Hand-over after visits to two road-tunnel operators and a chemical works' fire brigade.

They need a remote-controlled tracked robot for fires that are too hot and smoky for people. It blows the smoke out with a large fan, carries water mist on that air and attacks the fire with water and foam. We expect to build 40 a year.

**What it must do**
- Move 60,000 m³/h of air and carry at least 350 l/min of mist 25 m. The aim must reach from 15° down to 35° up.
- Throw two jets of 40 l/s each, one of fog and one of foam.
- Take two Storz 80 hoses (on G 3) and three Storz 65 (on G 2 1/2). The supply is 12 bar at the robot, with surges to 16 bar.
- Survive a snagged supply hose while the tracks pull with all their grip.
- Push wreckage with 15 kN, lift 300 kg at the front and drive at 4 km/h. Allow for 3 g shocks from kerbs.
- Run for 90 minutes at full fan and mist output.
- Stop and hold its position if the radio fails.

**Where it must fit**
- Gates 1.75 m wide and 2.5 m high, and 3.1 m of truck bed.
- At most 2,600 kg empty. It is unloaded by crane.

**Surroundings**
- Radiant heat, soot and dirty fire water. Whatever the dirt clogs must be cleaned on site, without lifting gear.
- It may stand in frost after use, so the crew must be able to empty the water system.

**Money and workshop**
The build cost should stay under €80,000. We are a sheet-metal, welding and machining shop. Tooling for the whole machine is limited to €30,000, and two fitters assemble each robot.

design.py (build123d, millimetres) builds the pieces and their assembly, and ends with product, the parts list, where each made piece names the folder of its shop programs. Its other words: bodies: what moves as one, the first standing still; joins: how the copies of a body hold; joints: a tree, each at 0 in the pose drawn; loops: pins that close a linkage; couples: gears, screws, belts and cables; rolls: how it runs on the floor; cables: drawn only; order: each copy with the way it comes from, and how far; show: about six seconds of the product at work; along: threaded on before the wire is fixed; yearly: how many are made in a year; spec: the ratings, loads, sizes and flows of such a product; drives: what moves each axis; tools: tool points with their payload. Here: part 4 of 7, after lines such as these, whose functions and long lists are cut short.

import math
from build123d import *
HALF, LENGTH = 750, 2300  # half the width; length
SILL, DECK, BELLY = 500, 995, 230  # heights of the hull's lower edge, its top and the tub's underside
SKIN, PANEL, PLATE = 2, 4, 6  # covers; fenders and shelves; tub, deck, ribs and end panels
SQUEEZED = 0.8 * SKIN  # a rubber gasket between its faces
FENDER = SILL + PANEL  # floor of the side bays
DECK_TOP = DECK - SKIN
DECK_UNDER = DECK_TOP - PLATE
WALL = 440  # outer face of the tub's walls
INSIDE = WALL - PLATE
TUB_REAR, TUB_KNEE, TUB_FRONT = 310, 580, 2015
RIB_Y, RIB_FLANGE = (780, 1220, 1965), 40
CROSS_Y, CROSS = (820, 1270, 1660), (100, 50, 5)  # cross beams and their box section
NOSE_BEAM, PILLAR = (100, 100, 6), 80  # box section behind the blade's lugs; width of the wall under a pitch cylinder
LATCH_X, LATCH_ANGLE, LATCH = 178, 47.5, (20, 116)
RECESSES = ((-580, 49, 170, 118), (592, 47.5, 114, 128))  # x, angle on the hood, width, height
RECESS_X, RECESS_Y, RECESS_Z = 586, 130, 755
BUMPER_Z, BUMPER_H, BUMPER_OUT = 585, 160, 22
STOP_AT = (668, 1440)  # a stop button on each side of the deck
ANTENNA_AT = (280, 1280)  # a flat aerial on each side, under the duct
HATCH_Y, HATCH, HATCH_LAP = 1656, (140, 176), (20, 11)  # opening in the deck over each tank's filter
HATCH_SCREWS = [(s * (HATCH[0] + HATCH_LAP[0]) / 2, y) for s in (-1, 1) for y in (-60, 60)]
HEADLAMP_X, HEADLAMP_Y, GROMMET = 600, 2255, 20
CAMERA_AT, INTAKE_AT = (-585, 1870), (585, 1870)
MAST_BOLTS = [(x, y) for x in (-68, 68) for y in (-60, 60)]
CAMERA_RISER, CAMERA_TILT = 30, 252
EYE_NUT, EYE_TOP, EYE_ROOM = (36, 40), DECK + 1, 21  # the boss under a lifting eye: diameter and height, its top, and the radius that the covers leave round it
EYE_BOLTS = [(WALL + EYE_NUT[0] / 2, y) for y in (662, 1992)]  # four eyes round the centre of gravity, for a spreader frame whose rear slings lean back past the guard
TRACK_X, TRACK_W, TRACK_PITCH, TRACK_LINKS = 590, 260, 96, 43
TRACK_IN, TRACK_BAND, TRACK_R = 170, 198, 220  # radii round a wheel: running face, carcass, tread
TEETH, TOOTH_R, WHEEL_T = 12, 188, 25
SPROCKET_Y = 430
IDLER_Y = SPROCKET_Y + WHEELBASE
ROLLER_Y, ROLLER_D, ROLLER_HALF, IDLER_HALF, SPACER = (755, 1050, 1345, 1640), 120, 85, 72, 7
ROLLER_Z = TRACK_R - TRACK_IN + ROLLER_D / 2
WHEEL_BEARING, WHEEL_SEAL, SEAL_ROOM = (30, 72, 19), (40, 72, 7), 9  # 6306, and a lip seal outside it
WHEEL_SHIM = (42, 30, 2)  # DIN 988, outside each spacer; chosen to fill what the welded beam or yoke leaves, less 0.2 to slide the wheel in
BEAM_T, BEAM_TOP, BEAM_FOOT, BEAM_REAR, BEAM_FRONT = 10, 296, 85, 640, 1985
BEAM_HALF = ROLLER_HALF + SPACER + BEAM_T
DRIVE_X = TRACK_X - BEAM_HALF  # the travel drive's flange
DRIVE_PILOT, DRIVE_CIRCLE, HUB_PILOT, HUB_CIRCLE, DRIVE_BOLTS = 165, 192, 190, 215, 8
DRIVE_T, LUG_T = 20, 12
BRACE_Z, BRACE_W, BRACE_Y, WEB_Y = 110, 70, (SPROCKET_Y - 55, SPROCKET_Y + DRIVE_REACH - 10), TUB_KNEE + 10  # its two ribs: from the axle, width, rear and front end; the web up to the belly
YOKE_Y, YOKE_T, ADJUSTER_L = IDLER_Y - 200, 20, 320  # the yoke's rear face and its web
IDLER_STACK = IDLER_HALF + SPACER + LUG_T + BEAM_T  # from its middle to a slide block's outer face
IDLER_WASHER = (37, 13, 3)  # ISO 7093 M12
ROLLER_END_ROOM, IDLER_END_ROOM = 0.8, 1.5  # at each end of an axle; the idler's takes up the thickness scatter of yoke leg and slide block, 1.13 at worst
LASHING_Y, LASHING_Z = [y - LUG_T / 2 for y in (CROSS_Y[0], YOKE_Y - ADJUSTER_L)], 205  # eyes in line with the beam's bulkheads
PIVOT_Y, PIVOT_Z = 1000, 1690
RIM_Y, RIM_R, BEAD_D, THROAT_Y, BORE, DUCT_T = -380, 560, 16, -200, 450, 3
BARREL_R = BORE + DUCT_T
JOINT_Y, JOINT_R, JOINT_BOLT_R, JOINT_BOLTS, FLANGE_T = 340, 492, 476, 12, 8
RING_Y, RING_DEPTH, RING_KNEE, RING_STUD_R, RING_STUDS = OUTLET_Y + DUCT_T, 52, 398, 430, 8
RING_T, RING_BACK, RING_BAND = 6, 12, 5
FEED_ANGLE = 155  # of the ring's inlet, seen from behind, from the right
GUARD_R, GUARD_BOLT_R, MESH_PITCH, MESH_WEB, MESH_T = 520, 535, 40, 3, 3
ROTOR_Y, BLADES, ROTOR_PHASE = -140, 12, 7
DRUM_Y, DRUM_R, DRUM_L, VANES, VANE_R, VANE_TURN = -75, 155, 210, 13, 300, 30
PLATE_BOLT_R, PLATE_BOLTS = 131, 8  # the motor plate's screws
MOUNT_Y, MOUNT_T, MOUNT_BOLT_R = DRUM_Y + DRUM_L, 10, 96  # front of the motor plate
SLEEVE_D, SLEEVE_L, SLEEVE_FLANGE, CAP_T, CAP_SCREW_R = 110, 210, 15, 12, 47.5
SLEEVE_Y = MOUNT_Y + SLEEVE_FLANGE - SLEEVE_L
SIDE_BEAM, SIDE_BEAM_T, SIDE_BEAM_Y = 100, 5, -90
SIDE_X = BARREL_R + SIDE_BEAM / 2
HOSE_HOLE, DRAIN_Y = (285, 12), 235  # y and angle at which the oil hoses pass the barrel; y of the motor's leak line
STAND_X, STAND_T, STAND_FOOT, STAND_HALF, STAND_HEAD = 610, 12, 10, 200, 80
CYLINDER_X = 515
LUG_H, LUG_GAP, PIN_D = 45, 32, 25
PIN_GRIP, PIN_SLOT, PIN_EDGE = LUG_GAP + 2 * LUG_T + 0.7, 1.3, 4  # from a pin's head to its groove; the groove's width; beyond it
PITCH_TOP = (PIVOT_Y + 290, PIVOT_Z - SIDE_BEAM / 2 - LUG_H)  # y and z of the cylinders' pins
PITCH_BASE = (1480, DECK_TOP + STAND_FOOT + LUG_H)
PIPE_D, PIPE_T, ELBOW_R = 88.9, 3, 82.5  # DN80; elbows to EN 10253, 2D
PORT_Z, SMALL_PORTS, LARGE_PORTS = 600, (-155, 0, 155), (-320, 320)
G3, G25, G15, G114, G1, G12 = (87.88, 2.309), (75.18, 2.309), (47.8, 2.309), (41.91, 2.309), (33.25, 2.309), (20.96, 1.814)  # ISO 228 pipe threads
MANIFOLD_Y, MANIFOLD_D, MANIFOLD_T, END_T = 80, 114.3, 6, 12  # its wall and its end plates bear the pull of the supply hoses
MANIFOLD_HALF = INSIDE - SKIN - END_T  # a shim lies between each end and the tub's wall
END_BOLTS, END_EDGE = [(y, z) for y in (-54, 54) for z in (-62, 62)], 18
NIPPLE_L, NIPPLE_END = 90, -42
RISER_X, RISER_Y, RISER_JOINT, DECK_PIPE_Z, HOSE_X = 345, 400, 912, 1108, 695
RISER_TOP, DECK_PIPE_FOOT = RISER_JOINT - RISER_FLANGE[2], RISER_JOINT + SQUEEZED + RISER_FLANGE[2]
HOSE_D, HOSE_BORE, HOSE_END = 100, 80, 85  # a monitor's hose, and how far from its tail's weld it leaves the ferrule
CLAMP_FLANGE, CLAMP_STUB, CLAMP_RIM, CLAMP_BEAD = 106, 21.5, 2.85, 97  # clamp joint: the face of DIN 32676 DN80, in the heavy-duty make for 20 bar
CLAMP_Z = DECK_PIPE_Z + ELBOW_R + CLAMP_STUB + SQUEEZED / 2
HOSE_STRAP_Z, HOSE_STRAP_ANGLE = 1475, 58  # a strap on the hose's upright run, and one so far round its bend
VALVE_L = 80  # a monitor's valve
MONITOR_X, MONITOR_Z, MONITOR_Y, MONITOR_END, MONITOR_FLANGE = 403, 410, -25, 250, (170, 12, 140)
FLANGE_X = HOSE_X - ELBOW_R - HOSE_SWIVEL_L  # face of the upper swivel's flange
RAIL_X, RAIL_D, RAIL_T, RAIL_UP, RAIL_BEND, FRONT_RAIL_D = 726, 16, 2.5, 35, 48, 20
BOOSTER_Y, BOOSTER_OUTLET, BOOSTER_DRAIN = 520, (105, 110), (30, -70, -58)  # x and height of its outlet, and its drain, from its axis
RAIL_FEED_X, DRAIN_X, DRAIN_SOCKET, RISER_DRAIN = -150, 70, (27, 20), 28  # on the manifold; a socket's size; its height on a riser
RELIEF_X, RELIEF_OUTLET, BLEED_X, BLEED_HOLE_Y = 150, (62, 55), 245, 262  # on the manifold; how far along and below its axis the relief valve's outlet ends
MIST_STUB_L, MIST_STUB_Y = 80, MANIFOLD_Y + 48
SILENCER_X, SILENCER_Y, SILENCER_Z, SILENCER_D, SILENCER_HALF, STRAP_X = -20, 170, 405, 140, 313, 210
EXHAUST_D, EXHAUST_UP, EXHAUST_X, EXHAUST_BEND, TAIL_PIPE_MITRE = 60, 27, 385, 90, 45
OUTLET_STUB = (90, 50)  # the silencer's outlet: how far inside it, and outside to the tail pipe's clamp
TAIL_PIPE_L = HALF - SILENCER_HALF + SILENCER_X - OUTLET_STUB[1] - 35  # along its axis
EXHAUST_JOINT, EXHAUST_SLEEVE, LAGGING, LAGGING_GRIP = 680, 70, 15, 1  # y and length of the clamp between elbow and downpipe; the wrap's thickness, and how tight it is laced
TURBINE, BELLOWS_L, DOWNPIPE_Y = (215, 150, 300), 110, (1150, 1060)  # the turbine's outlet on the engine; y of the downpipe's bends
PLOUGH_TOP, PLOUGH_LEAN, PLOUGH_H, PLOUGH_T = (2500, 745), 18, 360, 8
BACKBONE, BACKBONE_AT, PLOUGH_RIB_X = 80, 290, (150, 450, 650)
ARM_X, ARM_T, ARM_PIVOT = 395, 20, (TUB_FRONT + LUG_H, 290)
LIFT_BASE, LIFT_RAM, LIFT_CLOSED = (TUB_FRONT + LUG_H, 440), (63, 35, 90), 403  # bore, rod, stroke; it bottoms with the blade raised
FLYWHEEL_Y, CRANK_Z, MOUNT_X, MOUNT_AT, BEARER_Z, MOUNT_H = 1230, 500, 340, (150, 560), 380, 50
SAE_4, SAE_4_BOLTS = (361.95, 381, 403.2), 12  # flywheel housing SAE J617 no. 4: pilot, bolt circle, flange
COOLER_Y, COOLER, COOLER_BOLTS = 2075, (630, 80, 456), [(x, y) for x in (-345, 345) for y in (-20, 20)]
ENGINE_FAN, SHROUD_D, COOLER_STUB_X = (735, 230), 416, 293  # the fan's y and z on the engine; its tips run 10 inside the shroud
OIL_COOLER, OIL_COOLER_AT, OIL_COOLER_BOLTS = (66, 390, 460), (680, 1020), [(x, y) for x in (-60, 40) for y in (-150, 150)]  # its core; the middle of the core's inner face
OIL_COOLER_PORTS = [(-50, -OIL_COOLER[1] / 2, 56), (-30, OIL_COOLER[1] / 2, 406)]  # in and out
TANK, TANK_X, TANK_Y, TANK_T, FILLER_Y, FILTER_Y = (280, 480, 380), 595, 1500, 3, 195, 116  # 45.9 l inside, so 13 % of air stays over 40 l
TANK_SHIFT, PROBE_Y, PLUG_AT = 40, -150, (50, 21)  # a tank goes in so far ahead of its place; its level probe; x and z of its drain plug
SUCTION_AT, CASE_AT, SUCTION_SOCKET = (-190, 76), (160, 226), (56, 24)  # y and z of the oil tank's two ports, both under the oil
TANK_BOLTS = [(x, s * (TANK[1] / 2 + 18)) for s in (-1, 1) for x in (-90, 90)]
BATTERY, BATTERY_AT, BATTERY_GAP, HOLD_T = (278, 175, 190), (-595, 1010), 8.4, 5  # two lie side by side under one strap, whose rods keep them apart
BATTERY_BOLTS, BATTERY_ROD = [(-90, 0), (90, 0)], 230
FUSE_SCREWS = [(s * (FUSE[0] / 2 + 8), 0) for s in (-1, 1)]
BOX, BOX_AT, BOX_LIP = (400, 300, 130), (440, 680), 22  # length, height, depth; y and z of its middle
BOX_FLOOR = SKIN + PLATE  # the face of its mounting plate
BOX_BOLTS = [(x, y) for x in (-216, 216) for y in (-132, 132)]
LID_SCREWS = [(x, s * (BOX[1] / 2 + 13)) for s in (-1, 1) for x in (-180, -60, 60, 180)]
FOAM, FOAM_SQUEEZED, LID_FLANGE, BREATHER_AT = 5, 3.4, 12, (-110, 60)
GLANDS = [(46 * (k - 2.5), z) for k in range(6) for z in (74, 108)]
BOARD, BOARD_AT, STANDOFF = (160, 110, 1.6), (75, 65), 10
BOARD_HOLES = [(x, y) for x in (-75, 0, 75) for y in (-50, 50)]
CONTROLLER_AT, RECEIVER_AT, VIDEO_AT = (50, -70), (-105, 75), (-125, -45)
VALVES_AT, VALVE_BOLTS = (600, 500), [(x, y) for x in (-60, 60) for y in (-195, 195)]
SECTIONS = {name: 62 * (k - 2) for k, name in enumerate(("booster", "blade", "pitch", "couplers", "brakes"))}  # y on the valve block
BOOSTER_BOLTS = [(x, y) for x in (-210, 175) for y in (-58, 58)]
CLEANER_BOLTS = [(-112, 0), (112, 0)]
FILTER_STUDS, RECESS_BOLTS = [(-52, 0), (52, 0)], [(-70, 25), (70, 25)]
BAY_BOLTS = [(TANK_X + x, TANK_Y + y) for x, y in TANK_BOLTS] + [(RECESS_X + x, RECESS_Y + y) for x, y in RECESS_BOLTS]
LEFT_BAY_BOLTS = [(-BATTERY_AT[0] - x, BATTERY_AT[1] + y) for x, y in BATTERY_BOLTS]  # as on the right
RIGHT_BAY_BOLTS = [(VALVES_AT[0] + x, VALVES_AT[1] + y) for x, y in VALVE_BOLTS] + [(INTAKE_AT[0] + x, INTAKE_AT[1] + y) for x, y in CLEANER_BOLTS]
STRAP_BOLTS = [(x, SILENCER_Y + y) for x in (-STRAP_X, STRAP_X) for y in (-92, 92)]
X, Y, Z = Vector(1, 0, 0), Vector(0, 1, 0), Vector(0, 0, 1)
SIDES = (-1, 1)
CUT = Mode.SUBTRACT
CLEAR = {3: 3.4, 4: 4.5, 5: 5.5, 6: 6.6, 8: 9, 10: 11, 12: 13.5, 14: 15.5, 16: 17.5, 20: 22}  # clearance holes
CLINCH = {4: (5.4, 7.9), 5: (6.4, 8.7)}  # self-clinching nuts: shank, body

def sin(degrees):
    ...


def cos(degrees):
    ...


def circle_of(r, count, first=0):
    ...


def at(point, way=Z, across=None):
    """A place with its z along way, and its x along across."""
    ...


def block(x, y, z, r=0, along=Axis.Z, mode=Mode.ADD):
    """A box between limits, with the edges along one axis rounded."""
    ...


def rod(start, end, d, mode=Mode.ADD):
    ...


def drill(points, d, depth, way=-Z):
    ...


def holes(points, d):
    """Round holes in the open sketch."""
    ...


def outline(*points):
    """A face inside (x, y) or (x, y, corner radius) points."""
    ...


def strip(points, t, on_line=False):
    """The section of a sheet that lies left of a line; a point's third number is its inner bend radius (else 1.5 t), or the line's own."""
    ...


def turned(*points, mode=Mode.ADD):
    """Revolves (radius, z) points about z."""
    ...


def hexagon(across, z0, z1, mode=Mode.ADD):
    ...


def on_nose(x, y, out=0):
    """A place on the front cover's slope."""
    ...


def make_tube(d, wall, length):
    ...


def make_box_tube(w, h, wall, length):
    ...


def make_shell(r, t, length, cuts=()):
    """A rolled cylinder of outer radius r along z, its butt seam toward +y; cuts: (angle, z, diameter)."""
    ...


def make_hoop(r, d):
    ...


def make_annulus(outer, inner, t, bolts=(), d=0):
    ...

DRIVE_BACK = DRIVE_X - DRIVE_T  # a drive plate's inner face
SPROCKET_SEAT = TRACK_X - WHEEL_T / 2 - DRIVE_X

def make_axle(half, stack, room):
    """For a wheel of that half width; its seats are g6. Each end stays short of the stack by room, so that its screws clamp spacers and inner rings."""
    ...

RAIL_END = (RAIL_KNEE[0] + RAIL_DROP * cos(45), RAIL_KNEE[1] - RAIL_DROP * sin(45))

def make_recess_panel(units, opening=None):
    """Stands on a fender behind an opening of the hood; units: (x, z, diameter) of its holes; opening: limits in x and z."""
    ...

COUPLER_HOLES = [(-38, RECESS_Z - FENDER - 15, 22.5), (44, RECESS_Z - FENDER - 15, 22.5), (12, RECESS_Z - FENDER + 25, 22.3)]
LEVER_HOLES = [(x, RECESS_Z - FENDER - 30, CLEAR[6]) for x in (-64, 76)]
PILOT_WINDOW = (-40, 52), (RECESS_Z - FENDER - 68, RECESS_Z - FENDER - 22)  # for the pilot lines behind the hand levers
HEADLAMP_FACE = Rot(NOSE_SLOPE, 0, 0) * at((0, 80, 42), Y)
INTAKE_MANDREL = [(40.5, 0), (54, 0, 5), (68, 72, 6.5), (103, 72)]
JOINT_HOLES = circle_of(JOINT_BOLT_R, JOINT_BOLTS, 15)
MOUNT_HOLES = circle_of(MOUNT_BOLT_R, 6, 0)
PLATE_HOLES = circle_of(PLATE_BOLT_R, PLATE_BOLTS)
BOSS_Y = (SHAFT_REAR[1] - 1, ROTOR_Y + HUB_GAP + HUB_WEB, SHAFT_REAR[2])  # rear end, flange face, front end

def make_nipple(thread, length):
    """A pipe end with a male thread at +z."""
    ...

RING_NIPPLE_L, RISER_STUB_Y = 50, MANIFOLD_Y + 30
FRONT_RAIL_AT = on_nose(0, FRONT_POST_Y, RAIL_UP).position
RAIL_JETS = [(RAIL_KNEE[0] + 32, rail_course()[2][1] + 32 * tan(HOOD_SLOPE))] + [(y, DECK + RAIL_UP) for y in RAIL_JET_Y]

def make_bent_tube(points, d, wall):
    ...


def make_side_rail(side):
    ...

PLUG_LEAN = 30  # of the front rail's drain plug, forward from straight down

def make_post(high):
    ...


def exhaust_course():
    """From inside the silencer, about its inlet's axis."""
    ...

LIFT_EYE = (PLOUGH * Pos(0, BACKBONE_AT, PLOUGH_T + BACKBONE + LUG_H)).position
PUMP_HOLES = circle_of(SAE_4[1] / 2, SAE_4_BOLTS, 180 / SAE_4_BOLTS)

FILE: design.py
def make_pump_stack():
    """Two travel pumps, the fan pump and a gear pump on one through shaft; its plate lies on y = 0."""
    with BuildPart() as pumps:
        rod((0, -14, 0), (0, 0, 0), SAE_4[2])
        rod((0, 0, 0), (0, 10, 0), SAE_4[0] - 0.1)
        rod((0, -40, 0), (0, -14, 0), 170)
        for y in (-165, -295):
            block((-95, 95), (y, y + 125), (-95, 90), 25, Axis.Y)
            block((-70, 70), (y + 25, y + 100), (90, 140), 6)  # servo
            rod((-115, y + 62, 118), (115, y + 62, 118), 38)  # its two coils
        rod((0, -320, 0), (0, -160, 0), 140)
        block((-85, 85), (-470, -315), (-90, 100), 30, Axis.Y)
        block((-50, 50), (-570, -470), (-60, 60), 22, Axis.Y)
        drill([(x, 0, z) for x, z in PUMP_HOLES], CLEAR[10], 14, -Y)
    return pumps.part


def make_cooler():
    """Its shroud, toward -y, encloses the engine's fan."""
    (wide, deep, high), fan, face = COOLER, CRANK_Z + ENGINE_FAN[1] - FENDER, FLYWHEEL_Y + ENGINE_FAN[0] - COOLER_Y + 25
    with BuildPart() as cooler:
        block((-wide / 2, wide / 2), (-deep / 2, deep / 2), (0, high), 6)
        with Locations(*[(0, s * deep / 2, 48 + 20 * k) for k in range(19) for s in SIDES]):  # the core
            Box(540, 10, 12, mode=CUT)
        block((-365, 365), (-45, 45), (0, 5))
        rod((-200, 0, high), (-200, 0, high + 22), 46)
        for wall, mode in ((0, Mode.ADD), (SKIN, CUT)):
            block((wall - 274, 274 - wall), (face + wall, -deep / 2), (8 + wall, high - 8 - wall), 20 - wall, Axis.Y, mode)
        rod((0, face - 40, fan), (0, face, fan), SHROUD_D + 2 * SKIN)
        rod((0, face - 40, fan), (0, face + SKIN, fan), SHROUD_D, CUT)
        drill([(x, y, 5) for x, y in COOLER_BOLTS], CLEAR[8], 5)
    return cooler.part


OIL_FAN = (-120, 0, OIL_COOLER[2] / 2)  # the back of its motor


def make_oil_cooler():
    """Stands on z = 0; its guarded fan, toward -x, draws the air in through the core."""
    (deep, wide, high), middle = OIL_COOLER, OIL_FAN[2]
    with BuildPart() as cooler:
        block((0, deep), (-wide / 2, wide / 2), (0, high), 6, Axis.Y)
        with Locations(*[(deep, 0, 50 + 20 * k) for k in range(19)]):
            Box(10, wide - 30, 12, mode=CUT)
        block((-80, deep - 6), (20 - wide / 2, wide / 2 - 20), (0, 15))
        block((-30, 0), (5 - wide / 2, wide / 2 - 5), (40, high - 40), 20, Axis.X)
        rod((-90, 0, middle), (0, 0, middle), wide - 14)
        rod((-90, 0, middle), (-84, 0, middle), wide - 26, CUT)
        rod(OIL_FAN, (0, 0, middle), 120)
        for x, y, z in OIL_COOLER_PORTS:
            block((x - 18, 0), sorted((y, y - math.copysign(36, y))), (z - 18, z + 18), 8, Axis.Y)
        drill([(x, y, 0) for x, y in OIL_COOLER_BOLTS], 8, 14, Z)
    return cooler.part


def make_valve_block():
    with BuildPart() as valves:
        block((-75, 75), (-210, 210), (0, 12))
        block((-60, 60), (-175, 175), (12, 120), 4)
        for y in SECTIONS.values():
            block((-64, 64), (y - 27, y + 27), (30, 135), 4)
            rod((-125, y, 80), (125, y, 80), 40)
        drill([(x, y, 12) for x, y in VALVE_BOLTS], CLEAR[8], 12)
    return valves.part


def make_tank_shell():
    """Floor and one long side; the floor runs out into two feet."""
    wide, long, high = TANK
    with BuildPart() as shell:
        with BuildSketch(Plane.XZ):
            add(strip([(-wide / 2, high - TANK_T), (-wide / 2, 0), (wide / 2 + 4, 0)], TANK_T))
        extrude(amount=long / 2, both=True)
        block((-110, 110), (-long / 2 - 32, long / 2 + 32), (0, TANK_T), 8)
        drill([(x, y, 0) for x, y in TANK_BOLTS], CLEAR[8], TANK_T, Z)
    return shell.part


def make_oil_tank_shell():
    """With the ports for the pumps' suction and their case drain."""
    with BuildPart() as shell:
        add(make_tank_shell())
        for (y, z), d in ((SUCTION_AT, SUCTION_SOCKET[0]), (CASE_AT, G1[0])):
            drill([(-TANK[0] / 2, y, z)], round(d + 0.4, 1), TANK_T, X)
    return shell.part


def make_tank_side():
    with BuildPart() as side:
        block((0, TANK_T), (-TANK[1] / 2, TANK[1] / 2), (0, TANK[2] - 2 * TANK_T))
    return side.part


def make_tank_lid():
    """Top and both ends, between the shell's sides."""
    wide, long, high = TANK
    with BuildPart() as lid:
        with BuildSketch(Plane.YZ):
            add(strip([(long / 2 - 4, TANK_T + 0.5), (long / 2 - 4, high - 8), (4 - long / 2, high - 8), (4 - long / 2, TANK_T + 0.5)], TANK_T))
        extrude(amount=wide / 2 - TANK_T - 0.1, both=True)
        with BuildSketch(Plane.XZ):  # clear of the shell's bend
            with Locations((TANK_T - wide / 2, TANK_T)):
                RegularPolygon(4, 4)
        extrude(amount=long, both=True, mode=CUT)
        drill([(0, FILLER_Y, high - 8)], G15[0] + 0.4, TANK_T)
        drill([(0, FILTER_Y, high - 8)], 70, TANK_T)
        drill([(0, PROBE_Y, high - 8)], DRAIN_SOCKET[0] + 0.4, TANK_T)
        drill([(PLUG_AT[0], long / 2 - 4, PLUG_AT[1])], DRAIN_SOCKET[0] + 0.4, TANK_T, -Y)
    return lid.part


def make_filler_cap():
    with BuildPart() as cap:
        turned((G15[0] / 2, -20), (32, -20), (32, 36, 4), (0, 36), (0, 30), (20, 30), (20, 0), (G15[0] / 2, 0))
    return cap.part


def make_tank_filter():
    """Sits on z = 0, on an O-ring of its own. Fuel is drawn up its dip pipe; oil comes back down it, under the level."""
    with BuildPart() as head:
        with BuildSketch():
            SlotOverall(128, 40)
            Circle(44)
            holes(FILTER_STUDS, CLEAR[8])
        extrude(amount=8)
        turned((0, -200), (34, -200), (34, 0), (40, 0), (40, 52, 6), (0, 52))
        rod((0, 0, -340), (0, 0, -200), 28)
    return head.part


def make_level_probe():
    """Its thread points to -z, and its rod ends just over the tank's floor."""
    with BuildPart() as probe:
        hexagon(27, 0, 10)
        turned((0, -370), (6, -370), (6, -14), (G12[0] / 2, -14), (G12[0] / 2, 0), (12, 0), (12, 10), (18, 10), (18, 36, 3), (0, 36))
    return probe.part


def make_tank_plug():
    with BuildPart() as plug:
        hexagon(19, 0, 10)
        turned((0, -12), (G12[0] / 2, -12), (G12[0] / 2, 0), (13, 0), (13, 3), (0, 3))
    return plug.part

def make_suction_socket():
    return make_tube(SUCTION_SOCKET[0], (SUCTION_SOCKET[0] - G15[0]) / 2, SUCTION_SOCKET[1])


def make_suction_strainer():
    """Screws in from outside: its basket lies in the tank, toward -z, and the hose leaves at +z."""
    with BuildPart() as strainer:
        hexagon(55, 0, 12)
        turned((0, -220), (22, -220), (22, -20), (G15[0] / 2, -20), (G15[0] / 2, 0), (26, 0), (26, 30), (0, 30))
        drill([(0, 0, 30)], 38, 245)
    return strainer.part


POLE_X = BATTERY[0] / 2 - 28


def make_battery():
    long, wide, high = BATTERY
    with BuildPart() as battery:
        block((-long / 2, long / 2), (-wide / 2, wide / 2), (0, high - 18), 6)
        block((-long / 2 + 55, long / 2 - 55), (-wide / 2, wide / 2), (high - 18, high))
        for s in SIDES:
            rod((s * POLE_X, 0, high - 18), (s * POLE_X, 0, high), 18)
    return battery.part


def make_battery_tray():
    with BuildPart() as tray:
        with BuildSketch(Plane.XZ):
            half = BATTERY[0] / 2 + SKIN + 1.8
            add(strip([(-half, 40), (-half, 0, 1.6), (half, 0, 1.6), (half, 40)], SKIN))
        extrude(amount=BATTERY[1] + BATTERY_GAP / 2 - 10, both=True)
        with BuildSketch(Plane.YZ):
            half = BATTERY[1] + BATTERY_GAP / 2 + SKIN + 1.8
            add(strip([(-half, 40), (-half, 0, 1.6), (half, 0, 1.6), (half, 40)], SKIN))
        extrude(amount=BATTERY[0] / 2 - 10, both=True)
        drill([(x, y, 0) for x, y in BATTERY_BOLTS], CLEAR[8], SKIN, Z)
    return tray.part


def make_battery_strap():
    """Lies on both batteries, drawn down by two rods between them; it carries the fuses."""
    with BuildPart() as strap:
        with BuildSketch():
            RectangleRounded(2 * BATTERY_BOLTS[1][0] + 30, 80, 10)
            holes(BATTERY_BOLTS, CLEAR[8])
            holes(FUSE_SCREWS, 4)
        extrude(amount=HOLD_T)
    return strap.part


def make_battery_rod():
    with BuildPart() as stud:
        rod((0, 0, -BATTERY_ROD), (0, 0, 0), 8)
    return stud.part


def make_air_cleaner():
    with BuildPart() as cleaner:
        with BuildSketch():
            SlotOverall(254, 50)
            holes(CLEANER_BOLTS, CLEAR[8])
        extrude(amount=6)
        turned((0, 0), (80, 0), (80, 60), (84, 60), (84, 75), (80, 75), (80, 370, 10), (46, 370), (46, 430), (40.1, 430), (40.1, 380), (0, 380))
        rod((0, 0, 300), (-110, 0, 300), 60)
    return cleaner.part


def make_control_box():
    """Hat section; its back lies on z = 0, and runs on past both ends to take the screws."""
    long, high, deep = BOX
    with BuildPart() as body:
        with BuildSketch(Plane.YZ):
            lip = deep - SKIN
            add(strip([(-high / 2 - BOX_LIP, lip), (-high / 2, lip), (-high / 2, 0), (high / 2, 0), (high / 2, lip), (high / 2 + BOX_LIP, lip)], SKIN))
        extrude(amount=long / 2, both=True)
        block((-long / 2 - 26, long / 2 + 26), (8 - high / 2, high / 2 - 8), (0, SKIN), 6)
        drill([(x, y, 0) for x, y in BOX_BOLTS], CLEAR[6], SKIN, Z)
        drill([(x, y, deep) for x, y in LID_SCREWS], CLINCH[4][0], SKIN)
    return body.part


def make_mounting_plate():
    """Carries the board and the units, so that no screw passes the box's wall."""
    with BuildPart() as plate:
        with BuildSketch():
            RectangleRounded(BOX[0] - 10, BOX[1] - 20, 8)
            holes(UNIT_SCREWS, 4)
            holes([(BOARD_AT[0] + x, BOARD_AT[1] + y) for x, y in BOARD_HOLES], 3)
        extrude(amount=PLATE)
    return plate.part


UNITS = {"Controller": (CONTROLLER_AT, (170, 110, 45)), "Receiver": (RECEIVER_AT, (90, 80, 40)), "Video radio": (VIDEO_AT, (70, 100, 30))}
UNIT_SCREWS = [(x + s * (size[0] / 2 + 8), y) for (x, y), size in UNITS.values() for s in SIDES]


def make_box_wall(points, d):
    with BuildPart() as end:
        with BuildSketch():
            right = [(BOX[1] / 2, SKIN, 3), (BOX[1] / 2, BOX[2] - 16), (BOX[1] / 2 + BOX_LIP, BOX[2] - 6), (BOX[1] / 2 + BOX_LIP, BOX[2])]  # its ears close the gasket's seat
            add(outline(*right, *[(-p[0], *p[1:]) for p in right[::-1]]))
            holes(points, d)
        extrude(amount=SKIN)
    return end.part


def make_box_lid():
    """Its folded ends keep it straight between the two rows of screws."""
    half = BOX[0] / 2 + SKIN + 7
    with BuildPart() as lid:
        with BuildSketch(Plane.XZ):
            add(strip([(-half, -LID_FLANGE), (-half, 0), (half, 0), (half, -LID_FLANGE)], SKIN))
        extrude(amount=BOX[1] / 2 + BOX_LIP, both=True)
        drill([(x, y, SKIN) for x, y in LID_SCREWS], CLEAR[4], SKIN)
    return lid.part


def make_lid_gasket():
    with BuildPart() as gasket:
        with BuildSketch():
            RectangleRounded(BOX[0] + 2 * SKIN + 8, BOX[1] + 2 * BOX_LIP, 6)
            holes(LID_SCREWS, CLEAR[4])
            RectangleRounded(BOX[0] - 12, BOX[1] - 12, 6, mode=CUT)
        extrude(amount=FOAM)
    return gasket.part


def make_breather():
    """Lets vapour out of the control box through a membrane."""
    with BuildPart() as breather:
        hexagon(19, 0, 4)
        turned((4, -10), (8, -10), (8, 0), (9, 4), (9, 9, 2), (0, 9), (0, 0), (4, 0))
    return breather.part


def make_unit(long, wide, high):
    """A sealed electronic unit with two ears and a socket."""
    with BuildPart() as unit:
        block((-long / 2 - 15, long / 2 + 15), (-10, 10), (0, 4), 5)
        block((-long / 2, long / 2), (-wide / 2, wide / 2), (0, high), 6)
        block((-20, 20), (-12, 12), (high, high + 14), 4)
        drill([(s * (long / 2 + 8), 0, 4) for s in SIDES], CLEAR[4], 4)
    return unit.part


def make_cable_gland():
    with BuildPart() as gland:
        hexagon(24, 0, 6)
        turned((6.5, -9), (10, -9), (10, 0), (11, 6), (11, 22, 5), (6.5, 22))
        drill([(0, 0, 0)], 13, 6, Z)
    return gland.part


def make_clinch_nut(d):
    shank, body = CLINCH[d]
    with BuildPart() as nut:
        turned((d / 2, -0.9), (shank / 2, -0.9), (shank / 2, 0), (body / 2, 0), (body / 2, 2), (d / 2, 2))
    return nut.part


def make_grommet():
    """Push-in type; its groove takes a 2 mm sheet under z = 0."""
    r = GROMMET / 2
    with BuildPart() as grommet:
        turned((r - 2.5, -SKIN - 5), (r - 1, -SKIN - 5), (r + 1, -SKIN - 1), (r + 1, -SKIN), (r, -SKIN), (r, 0), (r + 3, 0), (r + 3, 2, 1.5), (r - 2.5, 2))
    return grommet.part


def make_set_screw(d, length):
    with BuildPart() as screw:
        turned((0, -length), (d / 2 - 0.6, -length), (d / 2, 0.6 - length), (d / 2, 0), (0, 0))
        hexagon(d / 2, -0.39 * length, 0, CUT)
    return screw.part


def make_standoff():
    with BuildPart() as standoff:
        hexagon(5.5, 0, STANDOFF)
        rod((0, 0, -4), (0, 0, 0), 3)
        drill([(0, 0, STANDOFF)], 3, 7)
    return standoff.part


def make_driver_board():
    with BuildPart() as board:
        with BuildSketch():
            RectangleRounded(BOARD[0], BOARD[1], 3)
            holes(BOARD_HOLES, 3.2)
        extrude(amount=BOARD[2])
    return board.part


# ================================================================ pieces that are a stock shape, or one size of a family
def make_cross_beam():
    return make_box_tube(*CROSS, 2 * DRIVE_X)


def make_nose_beam():
    return make_box_tube(*NOSE_BEAM, 2 * INSIDE - 0.3)


def make_roller_axle():
    return make_axle(ROLLER_HALF, ROLLER_HALF + SPACER, ROLLER_END_ROOM)


def make_idler_axle():
    return make_axle(IDLER_HALF, IDLER_STACK, IDLER_END_ROOM)


def make_filler_neck():
    return make_nipple(G15, FILLER_L)


def make_silencer_shell():
    return make_tube(SILENCER_D, SKIN, 2 * SILENCER_HALF)


def make_outlet_stub():
    return make_tube(EXHAUST_D, SKIN, sum(OUTLET_STUB))


def make_tail_pipe():
    """Its mouth, at +z, is mitred, with the long side toward +x."""
    with BuildPart() as pipe:
        add(make_tube(EXHAUST_D, SKIN, TAIL_PIPE_L + EXHAUST_D))
        split(bisect_by=Plane((0, 0, TAIL_PIPE_L), z_dir=(-sin(TAIL_PIPE_MITRE), 0, cos(TAIL_PIPE_MITRE))), keep=Keep.BOTTOM)
    return pipe.part


def make_exhaust_elbow():
    return make_bent_tube(exhaust_course(), EXHAUST_D, SKIN)


def make_box_end():
    return make_box_wall([BREATHER_AT], 16.4)


def make_gland_plate():
    return make_box_wall(GLANDS, 20.4)


def make_coupler_panel():
    return make_recess_panel(COUPLER_HOLES)


def make_lever_panel():
    return make_recess_panel(LEVER_HOLES, PILOT_WINDOW)


def make_nipple_65():
    return make_nipple(G25, NIPPLE_L)


def make_nipple_80():
    return make_nipple(G3, NIPPLE_L)


def make_mist_nipple():
    return make_nipple(G15, MIST_STUB_L)


def make_riser_stub():
    return make_tube(PIPE_D, PIPE_T, RISER_Y - ELBOW_R - RISER_STUB_Y)


def make_riser():
    """Its drain, toward +x, empties the hose above the shut valve."""
    with BuildPart() as riser:
        add(make_tube(PIPE_D, PIPE_T, RISER_TOP - PORT_Z - ELBOW_R - VALVE_L))
        drill([(0, 0, RISER_DRAIN)], DRAIN_SOCKET[0] + 0.4, PIPE_D, X)
    return riser.part


def make_deck_pipe():
    return make_tube(PIPE_D, PIPE_T, DECK_PIPE_Z - ELBOW_R - DECK_PIPE_FOOT)


def make_left_rail():
    return make_side_rail(-1)


def make_right_rail():
    return make_side_rail(1)


def make_rail_post():
    return make_post(RAIL_UP + SKIN - RAIL_D / 2)


def make_front_post():
    return make_post(RAIL_UP - FRONT_RAIL_D / 2)


def make_rim_bead():
    return make_hoop(RIM_R - BEAD_D / 2, BEAD_D)


def make_barrel_flange():
    return make_annulus(JOINT_R, BARREL_R + 0.2, FLANGE_T, JOINT_HOLES, 8)


def make_drum():
    return make_shell(DRUM_R, DUCT_T, DRUM_L)


def make_drum_ring():
    return make_annulus(DRUM_R - DUCT_T - 0.2, PLATE_BOLT_R - 18, MOUNT_T, PLATE_HOLES, 8)


def make_motor_plate():
    with BuildPart() as plate:
        add(make_annulus(DRUM_R - DUCT_T - 0.5, SLEEVE_D / 2 + 0.2, MOUNT_T, MOUNT_HOLES, 10))
        drill([(x, y, 0) for x, y in PLATE_HOLES], CLEAR[8], MOUNT_T, Z)
    return plate.part


def make_monitor_pipe():
    return make_tube(PIPE_D, PIPE_T, MONITOR_END - MONITOR_Y - ELBOW_R)


def make_feed_pipe():
    return make_tube(PIPE_D, PIPE_T, FLANGE_X - SQUEEZED - MONITOR_FLANGE[1] - MONITOR_X - ELBOW_R)


def make_ring_nipple():
    return make_nipple(G1, RING_NIPPLE_L)


def make_guard_ring():
    return make_hoop(GUARD_R, 6)


def make_backbone():
    return make_box_tube(BACKBONE, BACKBONE, 5, 2 * HALF - 60)


# ================================================================ where the copies stand; of a pair, the left one comes first
def handed(z, t):
    """A flat piece drawn on the right, and turned over for the left."""
    return [Pos(0, 0, z + t) * Rot(0, 180, 0), Pos(0, 0, z)]


def axial(y, way=1):
    """On the fan's axis, looking forward or back."""
    return at((0, PIVOT_Y + y, PIVOT_Z), way * Y)


def spread(place, points, z=0, way=1):
    """Fasteners at points of a place's plane, their heads up or down."""
    return [place * at((x, y, z), way * Z) for x, y in points]


def mirrored(points):
    return [(s * x, y) for s in SIDES for x, y in points]


def span(a, b):
    """A cylinder's way from pin a to pin b, both (y, z)."""
    return Vector(0, b[0] - a[0], b[1] - a[1])


def cylinder_at(x, a, b, side, out=0):
    way = span(a, b).normalized()
    return at(Vector(x, *a) + way * out, way.cross(side * X), way)


WHEELS = [(at((s * TRACK_X, y, ROLLER_Z), X), ROLLER_HALF) for s in SIDES for y in ROLLER_Y] + [(at((s * TRACK_X, IDLER_Y, TRACK_R), X), IDLER_HALF) for s in SIDES]
ROLLERS, IDLERS = [p for p, _ in WHEELS[:-2]], [p for p, _ in WHEELS[-2:]]
DRIVES = [at((s * DRIVE_X, SPROCKET_Y, TRACK_R), s * X) for s in SIDES]
YOKES = [at((s * TRACK_X, YOKE_Y, TRACK_R), Y) for s in SIDES]
LIFT_TOP = (LIFT_EYE.Y, LIFT_EYE.Z)
CLEVISES = (  # middle of the pin, the way from the lugs' base to it, the side of its head
    [(Vector(s * CYLINDER_X, *PITCH_BASE), Z, -s) for s in SIDES] + [(Vector(s * CYLINDER_X, *PITCH_TOP), -Z, s) for s in SIDES] + [(Vector(s * ARM_X, *ARM_PIVOT), Y, -s) for s in SIDES]
    + [(Vector(0, *LIFT_BASE), Y, 1), (Vector(0, *LIFT_TOP), Vector(0, -cos(PLOUGH_LEAN), -sin(PLOUGH_LEAN)), 1)])
UCFS = [at((s * STAND_X, PIVOT_Y, PIVOT_Z), -s * X) for s in SIDES]
ROTOR = Pos(0, PIVOT_Y + ROTOR_Y, PIVOT_Z) * Rot(0, ROTOR_PHASE, 0)
SHAFT = Pos(0, PIVOT_Y, PIVOT_Z) * Rot(0, ROTOR_PHASE, 0) * at((0, 0, 0), Y)
CAPS = [axial(SLEEVE_Y, -1), axial(SLEEVE_Y + SLEEVE_L)]
RING_FACE = axial(RING_Y + RING_BACK + RING_T)
FEED_WAY = Vector(cos(FEED_ANGLE), 0, sin(FEED_ANGLE))
FEED = at(Vector(0, PIVOT_Y + RING_Y + 0.5 + RING_DEPTH / 2, PIVOT_Z) + FEED_WAY * BARREL_R, FEED_WAY, -Y)
UNIONS = [at(Vector(0, PIVOT_Y + HOSE_HOLE[0], PIVOT_Z) + way * BARREL_R, way) for way in [Vector(s * cos(HOSE_HOLE[1]), 0, sin(HOSE_HOLE[1])) for s in SIDES]]
DRAIN_UNION = Pos(0, DRAIN_Y - HOSE_HOLE[0], 0) * UNIONS[1]
MONITOR_HIGH = PIVOT_Z + MONITOR_Z
FLANGES = [at((s * FLANGE_X, PIVOT_Y + MONITOR_Y, MONITOR_HIGH), s * X) for s in SIDES]
MONITORS = [at((s * MONITOR_X, PIVOT_Y + MONITOR_END, MONITOR_HIGH), Y) for s in SIDES]
WORK_LAMPS = [at((s * (SIDE_X + 16), PIVOT_Y + JOINT_Y, PIVOT_Z), Y, -X) for s in SIDES]
INCLINOMETER = Pos(SIDE_X + 15, PIVOT_Y + 130, PIVOT_Z + SIDE_BEAM / 2)
RAIL_SOCKETS = [at((s * (RAIL_X + RAIL_D / 2), y, z), s * X) for s in SIDES for y, z in RAIL_JETS] + [at(FRONT_RAIL_AT + X * (s * (HALF - 12)), s * X) for s in SIDES]
RAIL_UNIONS = [at((s * RAIL_X, *RAIL_END), (0, 1, -1), -s * X) for s in SIDES]
RAIL_VALVE = at((RAIL_FEED_X, MANIFOLD_Y + 50 + RING_NIPPLE_L, PORT_Z), Y, Z)
PLUG_WAY = Vector(0, sin(PLUG_LEAN), -cos(PLUG_LEAN))
PLUG_SEAT = at(FRONT_RAIL_AT + PLUG_WAY * (FRONT_RAIL_D / 2), PLUG_WAY)
CAP_NUT = SHAFT * at((0, 0, BOSS_Y[0]), -Z)
HEADLAMPS = [on_nose(s * HEADLAMP_X, HEADLAMP_Y - 70) for s in SIDES]
CAMERA = Pos(*CAMERA_AT, DECK_TOP + CAMERA_RISER)
RECESS = [Pos(s * RECESS_X, RECESS_Y, FENDER) for s in SIDES]
LEVERS = at((RECESSES[1][0], RECESS_Y, RECESS_Z - 30), -Y)
ENGINE = Pos(0, FLYWHEEL_Y, CRANK_Z)
MOUNTS = [Pos(s * MOUNT_X, FLYWHEEL_Y + y, BEARER_Z) * Rot(0, 0, 90 - 90 * s) for s in SIDES for y in MOUNT_AT]
TANKS = [Pos(s * TANK_X, TANK_Y, FENDER) for s in SIDES]
TANK_TOP, FILLER_L = TANK[2] - 8, 110
TANK_SOCKETS = [p * q for p in TANKS for q in (Pos(0, PROBE_Y, TANK_TOP - TANK_T), at((PLUG_AT[0], TANK[1] / 2 - 4 - TANK_T, PLUG_AT[1]), Y))]
SUCTION, CASE_PORT = (TANKS[1] * at((TANK_T - TANK[0] / 2, y, z), -X, -Y) for y, z in (SUCTION_AT, CASE_AT))
OIL_COOLER_FOOT = Pos(*OIL_COOLER_AT, FENDER)
TRAY = Pos(*BATTERY_AT, FENDER)
BATTERIES = [TRAY * Pos(0, s * (BATTERY[1] + BATTERY_GAP) / 2, SKIN) for s in SIDES]
CONTROL = at((-WALL, *BOX_AT), -X, -Y)
FUSE_AT = TRAY * Pos(0, 0, SKIN + BATTERY[2] + HOLD_T)
SILENCER, STRAPS = Pos(SILENCER_X, SILENCER_Y, SILENCER_Z), Pos(0, SILENCER_Y, SILENCER_Z)
EXHAUST_LOW = SILENCER_Z + EXHAUST_UP
RISERS = [at((s * RISER_X, RISER_Y, PORT_Z + ELBOW_R + VALVE_L), Z, -s * X) for s in SIDES]
DRAINS = [at((DRAIN_X, MANIFOLD_Y, PORT_Z - 53), -Z)] + [p * at((40, 0, RISER_DRAIN), X) for p in RISERS]
DECK_SWIVELS = [at((s * (RISER_X + ELBOW_R), RISER_Y, DECK_PIPE_Z), s * X) for s in SIDES]
MANIFOLD_ENDS = [at((s * MANIFOLD_HALF, MANIFOLD_Y, PORT_Z), s * X) for s in SIDES]
RISER_FLANGES = [at((s * RISER_X, RISER_Y, RISER_TOP), Z, s * X) for s in SIDES]
BLEED = at((BLEED_X, MANIFOLD_Y + 53, PORT_Z), Y, Z)
UPPER_CLAMP_Y = PIVOT_Y + MONITOR_Y - ELBOW_R - CLAMP_STUB - SQUEEZED / 2
CLAMPS = [at((s * HOSE_X, RISER_Y, CLAMP_Z), Z, s * X) for s in SIDES] + [at((s * HOSE_X, UPPER_CLAMP_Y, MONITOR_HIGH), -Y, -Z) for s in SIDES]  # at both ends, so a hose comes off whole
TAILS = [p * Pos(0, 0, SQUEEZED / 2 + CLAMP_STUB) for p in CLAMPS]
HOSE_R = TAILS[-1].position.Y - HOSE_END - RISER_Y  # of the bend from a hose's upright run to its upper tail
HOSE_STRAPS = [at((s * HOSE_X, RISER_Y, HOSE_STRAP_Z), Z, -s * X) for s in SIDES] + [
    at((s * HOSE_X, RISER_Y + HOSE_R * (1 - sin(HOSE_STRAP_ANGLE)), MONITOR_HIGH - HOSE_R * (1 - cos(HOSE_STRAP_ANGLE))), (0, cos(HOSE_STRAP_ANGLE), sin(HOSE_STRAP_ANGLE)), -s * X) for s in SIDES]
BUMPERS = at((0, 0, BUMPER_Z), Y)
HERE = Location()
WELD_NUTS = {
    "Fender-1": spread(HERE, [(-x, y) for x, y in BAY_BOLTS + LEFT_BAY_BOLTS], SILL, -1),
    "Fender-2": spread(HERE, BAY_BOLTS + RIGHT_BAY_BOLTS, SILL, -1),
    "Rear shelf-1": spread(Pos(0, BOOSTER_Y, 0), BOOSTER_BOLTS, SILL, -1) + spread(HERE, STRAP_BOLTS, FENDER),
    "Front shelf-1": spread(Pos(0, COOLER_Y, 0), COOLER_BOLTS, SILL, -1),
    "Deck side-1": spread(Pos(*CAMERA_AT), MAST_BOLTS, DECK_UNDER, -1),
    "Deck side-2": spread(Pos(*INTAKE_AT), MAST_BOLTS, DECK_UNDER, -1),
}
PINS = [at(p + X * (d * (LUG_GAP / 2 + LUG_T)), d * X, up.cross(d * X)) for p, up, d in CLEVISES]
FILTERS = [p * Pos(0, FILTER_Y, TANK_TOP) for p in TANKS]
HATCHES = [Pos(s * TANK_X, HATCH_Y, DECK_TOP) for s in SIDES]

PLACES = {
    # frame
    "Belly": [HERE],
    "Wall": [Pos(-WALL, 0, 0), Pos(INSIDE, 0, 0)],
    "Cross beam": [at((0, y, BELLY + PLATE + CROSS[1] / 2), X) for y in CROSS_Y],
    "Nose beam": [at((0, TUB_FRONT - PLATE - NOSE_BEAM[0] / 2, z), X) for z in (ARM_PIVOT[1], LIFT_BASE[1])],
    "Fender": handed(SILL, PANEL),
    "Rear shelf": [Pos(0, 0, SILL)],
    "Front shelf": [Pos(0, 0, SILL)],
    "Rib": [Pos(0, y, (FENDER + DECK_UNDER) / 2) * Rot(0, 90 - 90 * s, 0) for s in SIDES for y in RIB_Y],
    "Deck side": handed(DECK_UNDER, PLATE),
    "Weld nut": [place for places in WELD_NUTS.values() for place in places],
    "Eye nut": spread(HERE, mirrored(EYE_BOLTS), EYE_TOP),
    "Eye bolt": [at((x, y, EYE_TOP), Z, Y) for x, y in mirrored(EYE_BOLTS)],
    "Tow eye": [HERE],
    "Lashing eye": [at((s * (TRACK_X + BEAM_HALF), y, LASHING_Z), Y, s * Z) for s in SIDES for y in LASHING_Y],
    "Air baffle": [Pos(0, COOLER_Y - COOLER[1] / 2 + 4, 0)],
    "Rear panel": [Pos(0, 0, PORT_Z)],
    "Latch keeper": [Pos(s * LATCH_X, 0, 0) for s in SIDES],
    "Front panel": [Pos(0, LENGTH, 0)],
    "Engine bearer": MOUNTS,
    "Track beam": [Pos(s * TRACK_X, 0, 0) for s in SIDES],
    "Beam side": [Pos(s * TRACK_X + x, 0, 0) for s in SIDES for x in (-BEAM_HALF, BEAM_HALF - BEAM_T)],
    "Drive plate": [at((x, SPROCKET_Y, TRACK_R), X) for x in (-DRIVE_X, DRIVE_X - DRIVE_T)],
    "Drive rib": handed(TRACK_R - BRACE_Z - BEAM_T, BEAM_T),
    "Drive tie": handed(TRACK_R + BRACE_Z, BEAM_T),
    "Drive web": [at((s * DRIVE_BACK, WEB_Y + BEAM_T / 2, TRACK_R - BRACE_Z), s * Y, -s * X) for s in SIDES],
    "Bulkhead": [at((s * TRACK_X, y, TRACK_R), -Y) for s in SIDES for y in (BEAM_REAR + 20, *CROSS_Y[:2], YOKE_Y - ADJUSTER_L)],
    "Lug": [at(p - up * LUG_H + X * (s * LUG_GAP / 2), s * X, up.cross(s * X)) for p, up, _ in CLEVISES for s in SIDES],
    "Pin": PINS,
    "Pin circlip": [p * at((0, 0, -PIN_GRIP - 0.05), -Z) for p in PINS],
    # undercarriage
    "Track": [Pos(s * TRACK_X, SPROCKET_Y, TRACK_R) for s in SIDES],
    "Travel motor": DRIVES,
    "Travel hub": DRIVES,
    "Travel motor screw": [q for p in DRIVES for q in spread(p, circle_of(DRIVE_CIRCLE / 2, DRIVE_BOLTS, 22.5), -DRIVE_T, -1)],
    "Sprocket": [p * Pos(0, 0, SPROCKET_SEAT) for p in DRIVES],
    "Sprocket screw": [q for p in DRIVES for q in spread(p, circle_of(HUB_CIRCLE / 2, DRIVE_BOLTS), SPROCKET_SEAT + WHEEL_T)],
    "Roller": ROLLERS,
    "Roller axle": ROLLERS,
    "Idler hub": IDLERS,
    "Idler disc": [p * Pos(0, 0, -WHEEL_T / 2) for p in IDLERS],
    "Idler axle": IDLERS,
    "Wheel bearing inner ring": [p * at((0, 0, s * (half - SEAL_ROOM - WHEEL_BEARING[2])), s * Z) for p, half in WHEELS for s in SIDES],
    "Wheel bearing outer ring": [p * at((0, 0, s * (half - SEAL_ROOM - WHEEL_BEARING[2])), s * Z) for p, half in WHEELS for s in SIDES],
    "Wheel seal": [p * at((0, 0, s * (half - WHEEL_SEAL[2] - 0.5)), s * Z) for p, half in WHEELS for s in SIDES],
    "Spacer": [p * at((0, 0, s * (half - SEAL_ROOM)), s * Z) for p, half in WHEELS for s in SIDES],
    "Wheel shim": [p * at((0, 0, s * (half + SPACER - WHEEL_SHIM[2])), s * Z) for p, half in WHEELS for s in SIDES],
    "Roller bolt": [p * at((0, 0, s * BEAM_HALF), s * Z) for p in ROLLERS for s in SIDES],
    "Slide block": [p * at((0, 0, s * (IDLER_STACK - BEAM_T)), s * Z) for p in IDLERS for s in SIDES],
    "Idler washer": [p * at((0, 0, s * IDLER_STACK), s * Z) for p in IDLERS for s in SIDES],
    "Idler screw": [p * at((0, 0, s * (IDLER_STACK + IDLER_WASHER[2])), s * Z) for p in IDLERS for s in SIDES],
    "Yoke leg": [p * Pos(0, 0, z) for p in IDLERS for z in (-IDLER_HALF - SPACER - LUG_T, IDLER_HALF + SPACER)],
    "Yoke web": YOKES,
    "Yoke bolt": [q for p in YOKES for q in spread(p, [(-28, 0), (28, 0)], YOKE_T)],
    "Track adjuster": [p * Pos(0, 0, -ADJUSTER_L) for p in YOKES],
    "Adjuster nut": [p * at((0, 0, -ADJUSTER_L - LUG_T), -Z) for p in YOKES],
    # power
    "Engine mount": MOUNTS,
    "Mount nut": [p * at((0, 0, -6), -Z) for p in MOUNTS],
    "Engine": [ENGINE],
    "Engine nut": [p * Pos(0, 0, MOUNT_H + 14) for p in MOUNTS],
    "Pump stack": [ENGINE],
    "Pump screw": [ENGINE * at((x, -14, z), -Y) for x, z in PUMP_HOLES],
    "Cooler": [Pos(0, COOLER_Y, FENDER)],
    "Cooler bolt": spread(Pos(0, COOLER_Y, FENDER), COOLER_BOLTS, 5),
    "Oil cooler": [OIL_COOLER_FOOT],
    "Oil cooler bolt": spread(OIL_COOLER_FOOT, OIL_COOLER_BOLTS, -PANEL, -1),
    "Valve block": [Pos(*VALVES_AT, FENDER)],
    "Valve block bolt": spread(Pos(*VALVES_AT, FENDER), VALVE_BOLTS, 12),
    "Tank shell": TANKS[:1],
    "Oil tank shell": TANKS[1:],
    "Tank side": [p * Pos(TANK[0] / 2 - TANK_T, 0, TANK_T) for p in TANKS],
    "Tank lid": TANKS,
    "Tank socket": TANK_SOCKETS,
    "Level probe": [p * Pos(0, 0, DRAIN_SOCKET[1]) for p in TANK_SOCKETS[::2]],
    "Tank plug": [p * Pos(0, 0, DRAIN_SOCKET[1]) for p in TANK_SOCKETS[1::2]],
    "Suction socket": [SUCTION],
    "Suction strainer": [SUCTION * Pos(0, 0, SUCTION_SOCKET[1])],
    "Case nipple": [CASE_PORT],
    "Case elbow": [CASE_PORT * Pos(0, 0, RING_NIPPLE_L)],
    "Filler neck": [p * Pos(0, FILLER_Y, TANK_TOP - 5) for p in TANKS],
    "Filler cap": [p * Pos(0, FILLER_Y, TANK_TOP - 5 + FILLER_L) for p in TANKS],
    "Tank filter": FILTERS,
    "Filter stud": [q for p in FILTERS for q in spread(p, FILTER_STUDS)],
    "Filter nut": [q for p in FILTERS for q in spread(p, FILTER_STUDS, 8)],
    "Tank hatch": HATCHES,
    "Hatch screw": [q for p in HATCHES for q in spread(p, HATCH_SCREWS, SKIN)],
    "Tank bolt": [q for p in TANKS for q in spread(p, TANK_BOLTS, TANK_T)],
    "Air cleaner": [Pos(*INTAKE_AT, FENDER)],
    "Cleaner bolt": spread(Pos(*INTAKE_AT, FENDER), CLEANER_BOLTS, 6),
    "Intake cone": [at((*INTAKE_AT, DECK_TOP + INTAKE_MANDREL[-1][1]), -Z)],
    "Intake screw": spread(Pos(*INTAKE_AT, DECK_TOP), MAST_BOLTS, 1.5),

    "Rain cap": [Pos(*INTAKE_AT, DECK_TOP + INTAKE_MANDREL[-1][1] + 1.5)],
    "Silencer shell": [SILENCER * at((-SILENCER_HALF, 0, 0), X)],
    "Silencer end": [SILENCER * at((x, 0, 0), X) for x in (-SILENCER_HALF - SKIN, SILENCER_HALF)],
    "Baffle": [SILENCER * at((x, 0, 0), X) for x in (-170, 170)],
    "Outlet stub": [SILENCER * at((OUTLET_STUB[0] - SILENCER_HALF, 0, EXHAUST_UP), -X)],
    "Tail clamp": [SILENCER * at((-OUTLET_STUB[1] - SILENCER_HALF, 0, EXHAUST_UP), -X)],
    "Tail pipe": [SILENCER * at((-OUTLET_STUB[1] - SILENCER_HALF, 0, EXHAUST_UP), -X, Z)],
    "Exhaust elbow": [SILENCER * Pos(0, 0, EXHAUST_UP)],
    "Exhaust clamp": [at((EXHAUST_X, EXHAUST_JOINT, EXHAUST_LOW), Y)],
    "Downpipe": [HERE],
    "Exhaust bellows": [ENGINE * at(TURBINE, -Y)],
    "Downpipe lagging": [HERE],
    "Elbow lagging": [at((EXHAUST_X, EXHAUST_JOINT - EXHAUST_SLEEVE / 2, EXHAUST_LOW), -Y)],
    "Silencer strap": [STRAPS * Pos(s * STRAP_X, 0, 0) * Rot(0, 0, turn) for s in SIDES for turn in (0, 180)],
    "Strap bolt": [STRAPS * at((s * STRAP_X, -SKIN, -SILENCER_D / 2 - 25), -Y) for s in SIDES],
    "Strap nut": [STRAPS * at((s * STRAP_X, SKIN, -SILENCER_D / 2 - 25), Y) for s in SIDES],
    "Silencer screw": spread(HERE, STRAP_BOLTS, SILL - SKIN, -1),
    # control
    "Battery tray": [TRAY],
    "Battery": BATTERIES,
    "Battery strap": [FUSE_AT * Pos(0, 0, -HOLD_T)],
    "Battery bolt": spread(TRAY, BATTERY_BOLTS, BATTERY_ROD - PANEL - 12),
    "Battery nut": spread(FUSE_AT, BATTERY_BOLTS),
    "Control box": [CONTROL],
    "Box end": [CONTROL * at((BOX[0] / 2, 0, 0), X)],
    "Breather": [CONTROL * at((BOX[0] / 2 + SKIN, *BREATHER_AT), X)],
    "Breather nut": [CONTROL * at((BOX[0] / 2, *BREATHER_AT), -X)],
    "Gland plate": [CONTROL * at((-BOX[0] / 2 - SKIN, 0, 0), X)],
    "Cable gland": [CONTROL * at((-BOX[0] / 2 - SKIN, y, z), -X) for y, z in GLANDS],
    "Gland nut": [CONTROL * at((-BOX[0] / 2, y, z), X) for y, z in GLANDS],
    "Mounting plate": [CONTROL * Pos(0, 0, SKIN)],
    "Box screw": spread(CONTROL, BOX_BOLTS, SKIN),
    **{name: [CONTROL * Pos(*place, BOX_FLOOR)] for name, (place, _) in UNITS.items()},
    "Unit screw": spread(CONTROL, UNIT_SCREWS, BOX_FLOOR + 4),
    "Standoff": spread(CONTROL * Pos(*BOARD_AT), BOARD_HOLES, BOX_FLOOR),
    "Driver board": [CONTROL * Pos(*BOARD_AT, BOX_FLOOR + STANDOFF)],
    "Board screw": spread(CONTROL * Pos(*BOARD_AT), BOARD_HOLES, BOX_FLOOR + STANDOFF + BOARD[2]),
    "Lid nut": spread(CONTROL, LID_SCREWS, BOX[2] - SKIN, -1),
    "Lid gasket": [CONTROL * Pos(0, 0, BOX[2])],
    "Box lid": [CONTROL * Pos(0, 0, BOX[2] + FOAM_SQUEEZED)],
    "Lid screw": spread(CONTROL, LID_SCREWS, BOX[2] + FOAM_SQUEEZED + SKIN),
    "Coupler panel": RECESS[:1],
    "Lever panel": RECESS[1:],
    "Recess bolt": [q for p in RECESS for q in spread(p, RECESS_BOLTS, 3)],
    "Oil coupler": [RECESS[0] * at((x, 0, z), -Y) for x, z, _ in COUPLER_HOLES[:2]],
    "Battery isolator": [RECESS[0] * at((x, 3, z), -Y) for x, z, _ in COUPLER_HOLES[2:]],
    "Coupler nut": [RECESS[0] * at((x, 3, z), Y) for x, z, _ in COUPLER_HOLES[:2]] + [RECESS[0] * at((x, 0, z), -Y) for x, z, _ in COUPLER_HOLES[2:]],
    "Main fuse": [FUSE_AT],
    "Fuse screw": spread(FUSE_AT, FUSE_SCREWS, 4),
    "Lever valve": [LEVERS],
    "Lever screw": spread(LEVERS, [(-70, 0), (70, 0)], 8),
    "Lever nut": spread(LEVERS, [(-70, 0), (70, 0)], -3, -1),
    "Antenna": spread(HERE, mirrored([ANTENNA_AT]), DECK),
    "Antenna nut": spread(HERE, mirrored([ANTENNA_AT]), DECK_TOP, -1),
    "Stop button": spread(HERE, mirrored([STOP_AT]), DECK_TOP),
    "Stop button nut": spread(HERE, mirrored([STOP_AT]), DECK_UNDER, -1),
    "Camera damper": [Pos(*CAMERA_AT, DECK_TOP)],
    "Camera base": [CAMERA],
    "Camera yoke": [CAMERA],
    "Camera head": [CAMERA * Pos(0, 0, CAMERA_TILT)],
    "Camera window": [CAMERA * at((0, 82, CAMERA_TILT + 30), Y)],
    "Camera lamp": [CAMERA * at((0, 82, CAMERA_TILT - 34), Y)],
    "Camera screw": spread(CAMERA, MAST_BOLTS, 10),
    "Headlamp": HEADLAMPS,
    "Headlamp glass": [p * HEADLAMP_FACE for p in HEADLAMPS],
    "Grommet": [on_nose(s * HEADLAMP_X, HEADLAMP_Y - 115) for s in SIDES],
    "Headlamp nut": [p * at((0, 0, -SKIN), -Z) for p in HEADLAMPS],
    # water
    "Manifold": [at((0, MANIFOLD_Y, PORT_Z), X, -Z)],
    "Manifold end": MANIFOLD_ENDS,
    "Manifold shim": [p * Pos(0, 0, END_T) for p in MANIFOLD_ENDS],
    "Manifold bolt": [q for p in MANIFOLD_ENDS for q in spread(p, END_BOLTS, END_T + SKIN + PLATE)],
    "Nipple 65": [at((x, NIPPLE_END + NIPPLE_L, PORT_Z), -Y) for x in SMALL_PORTS],
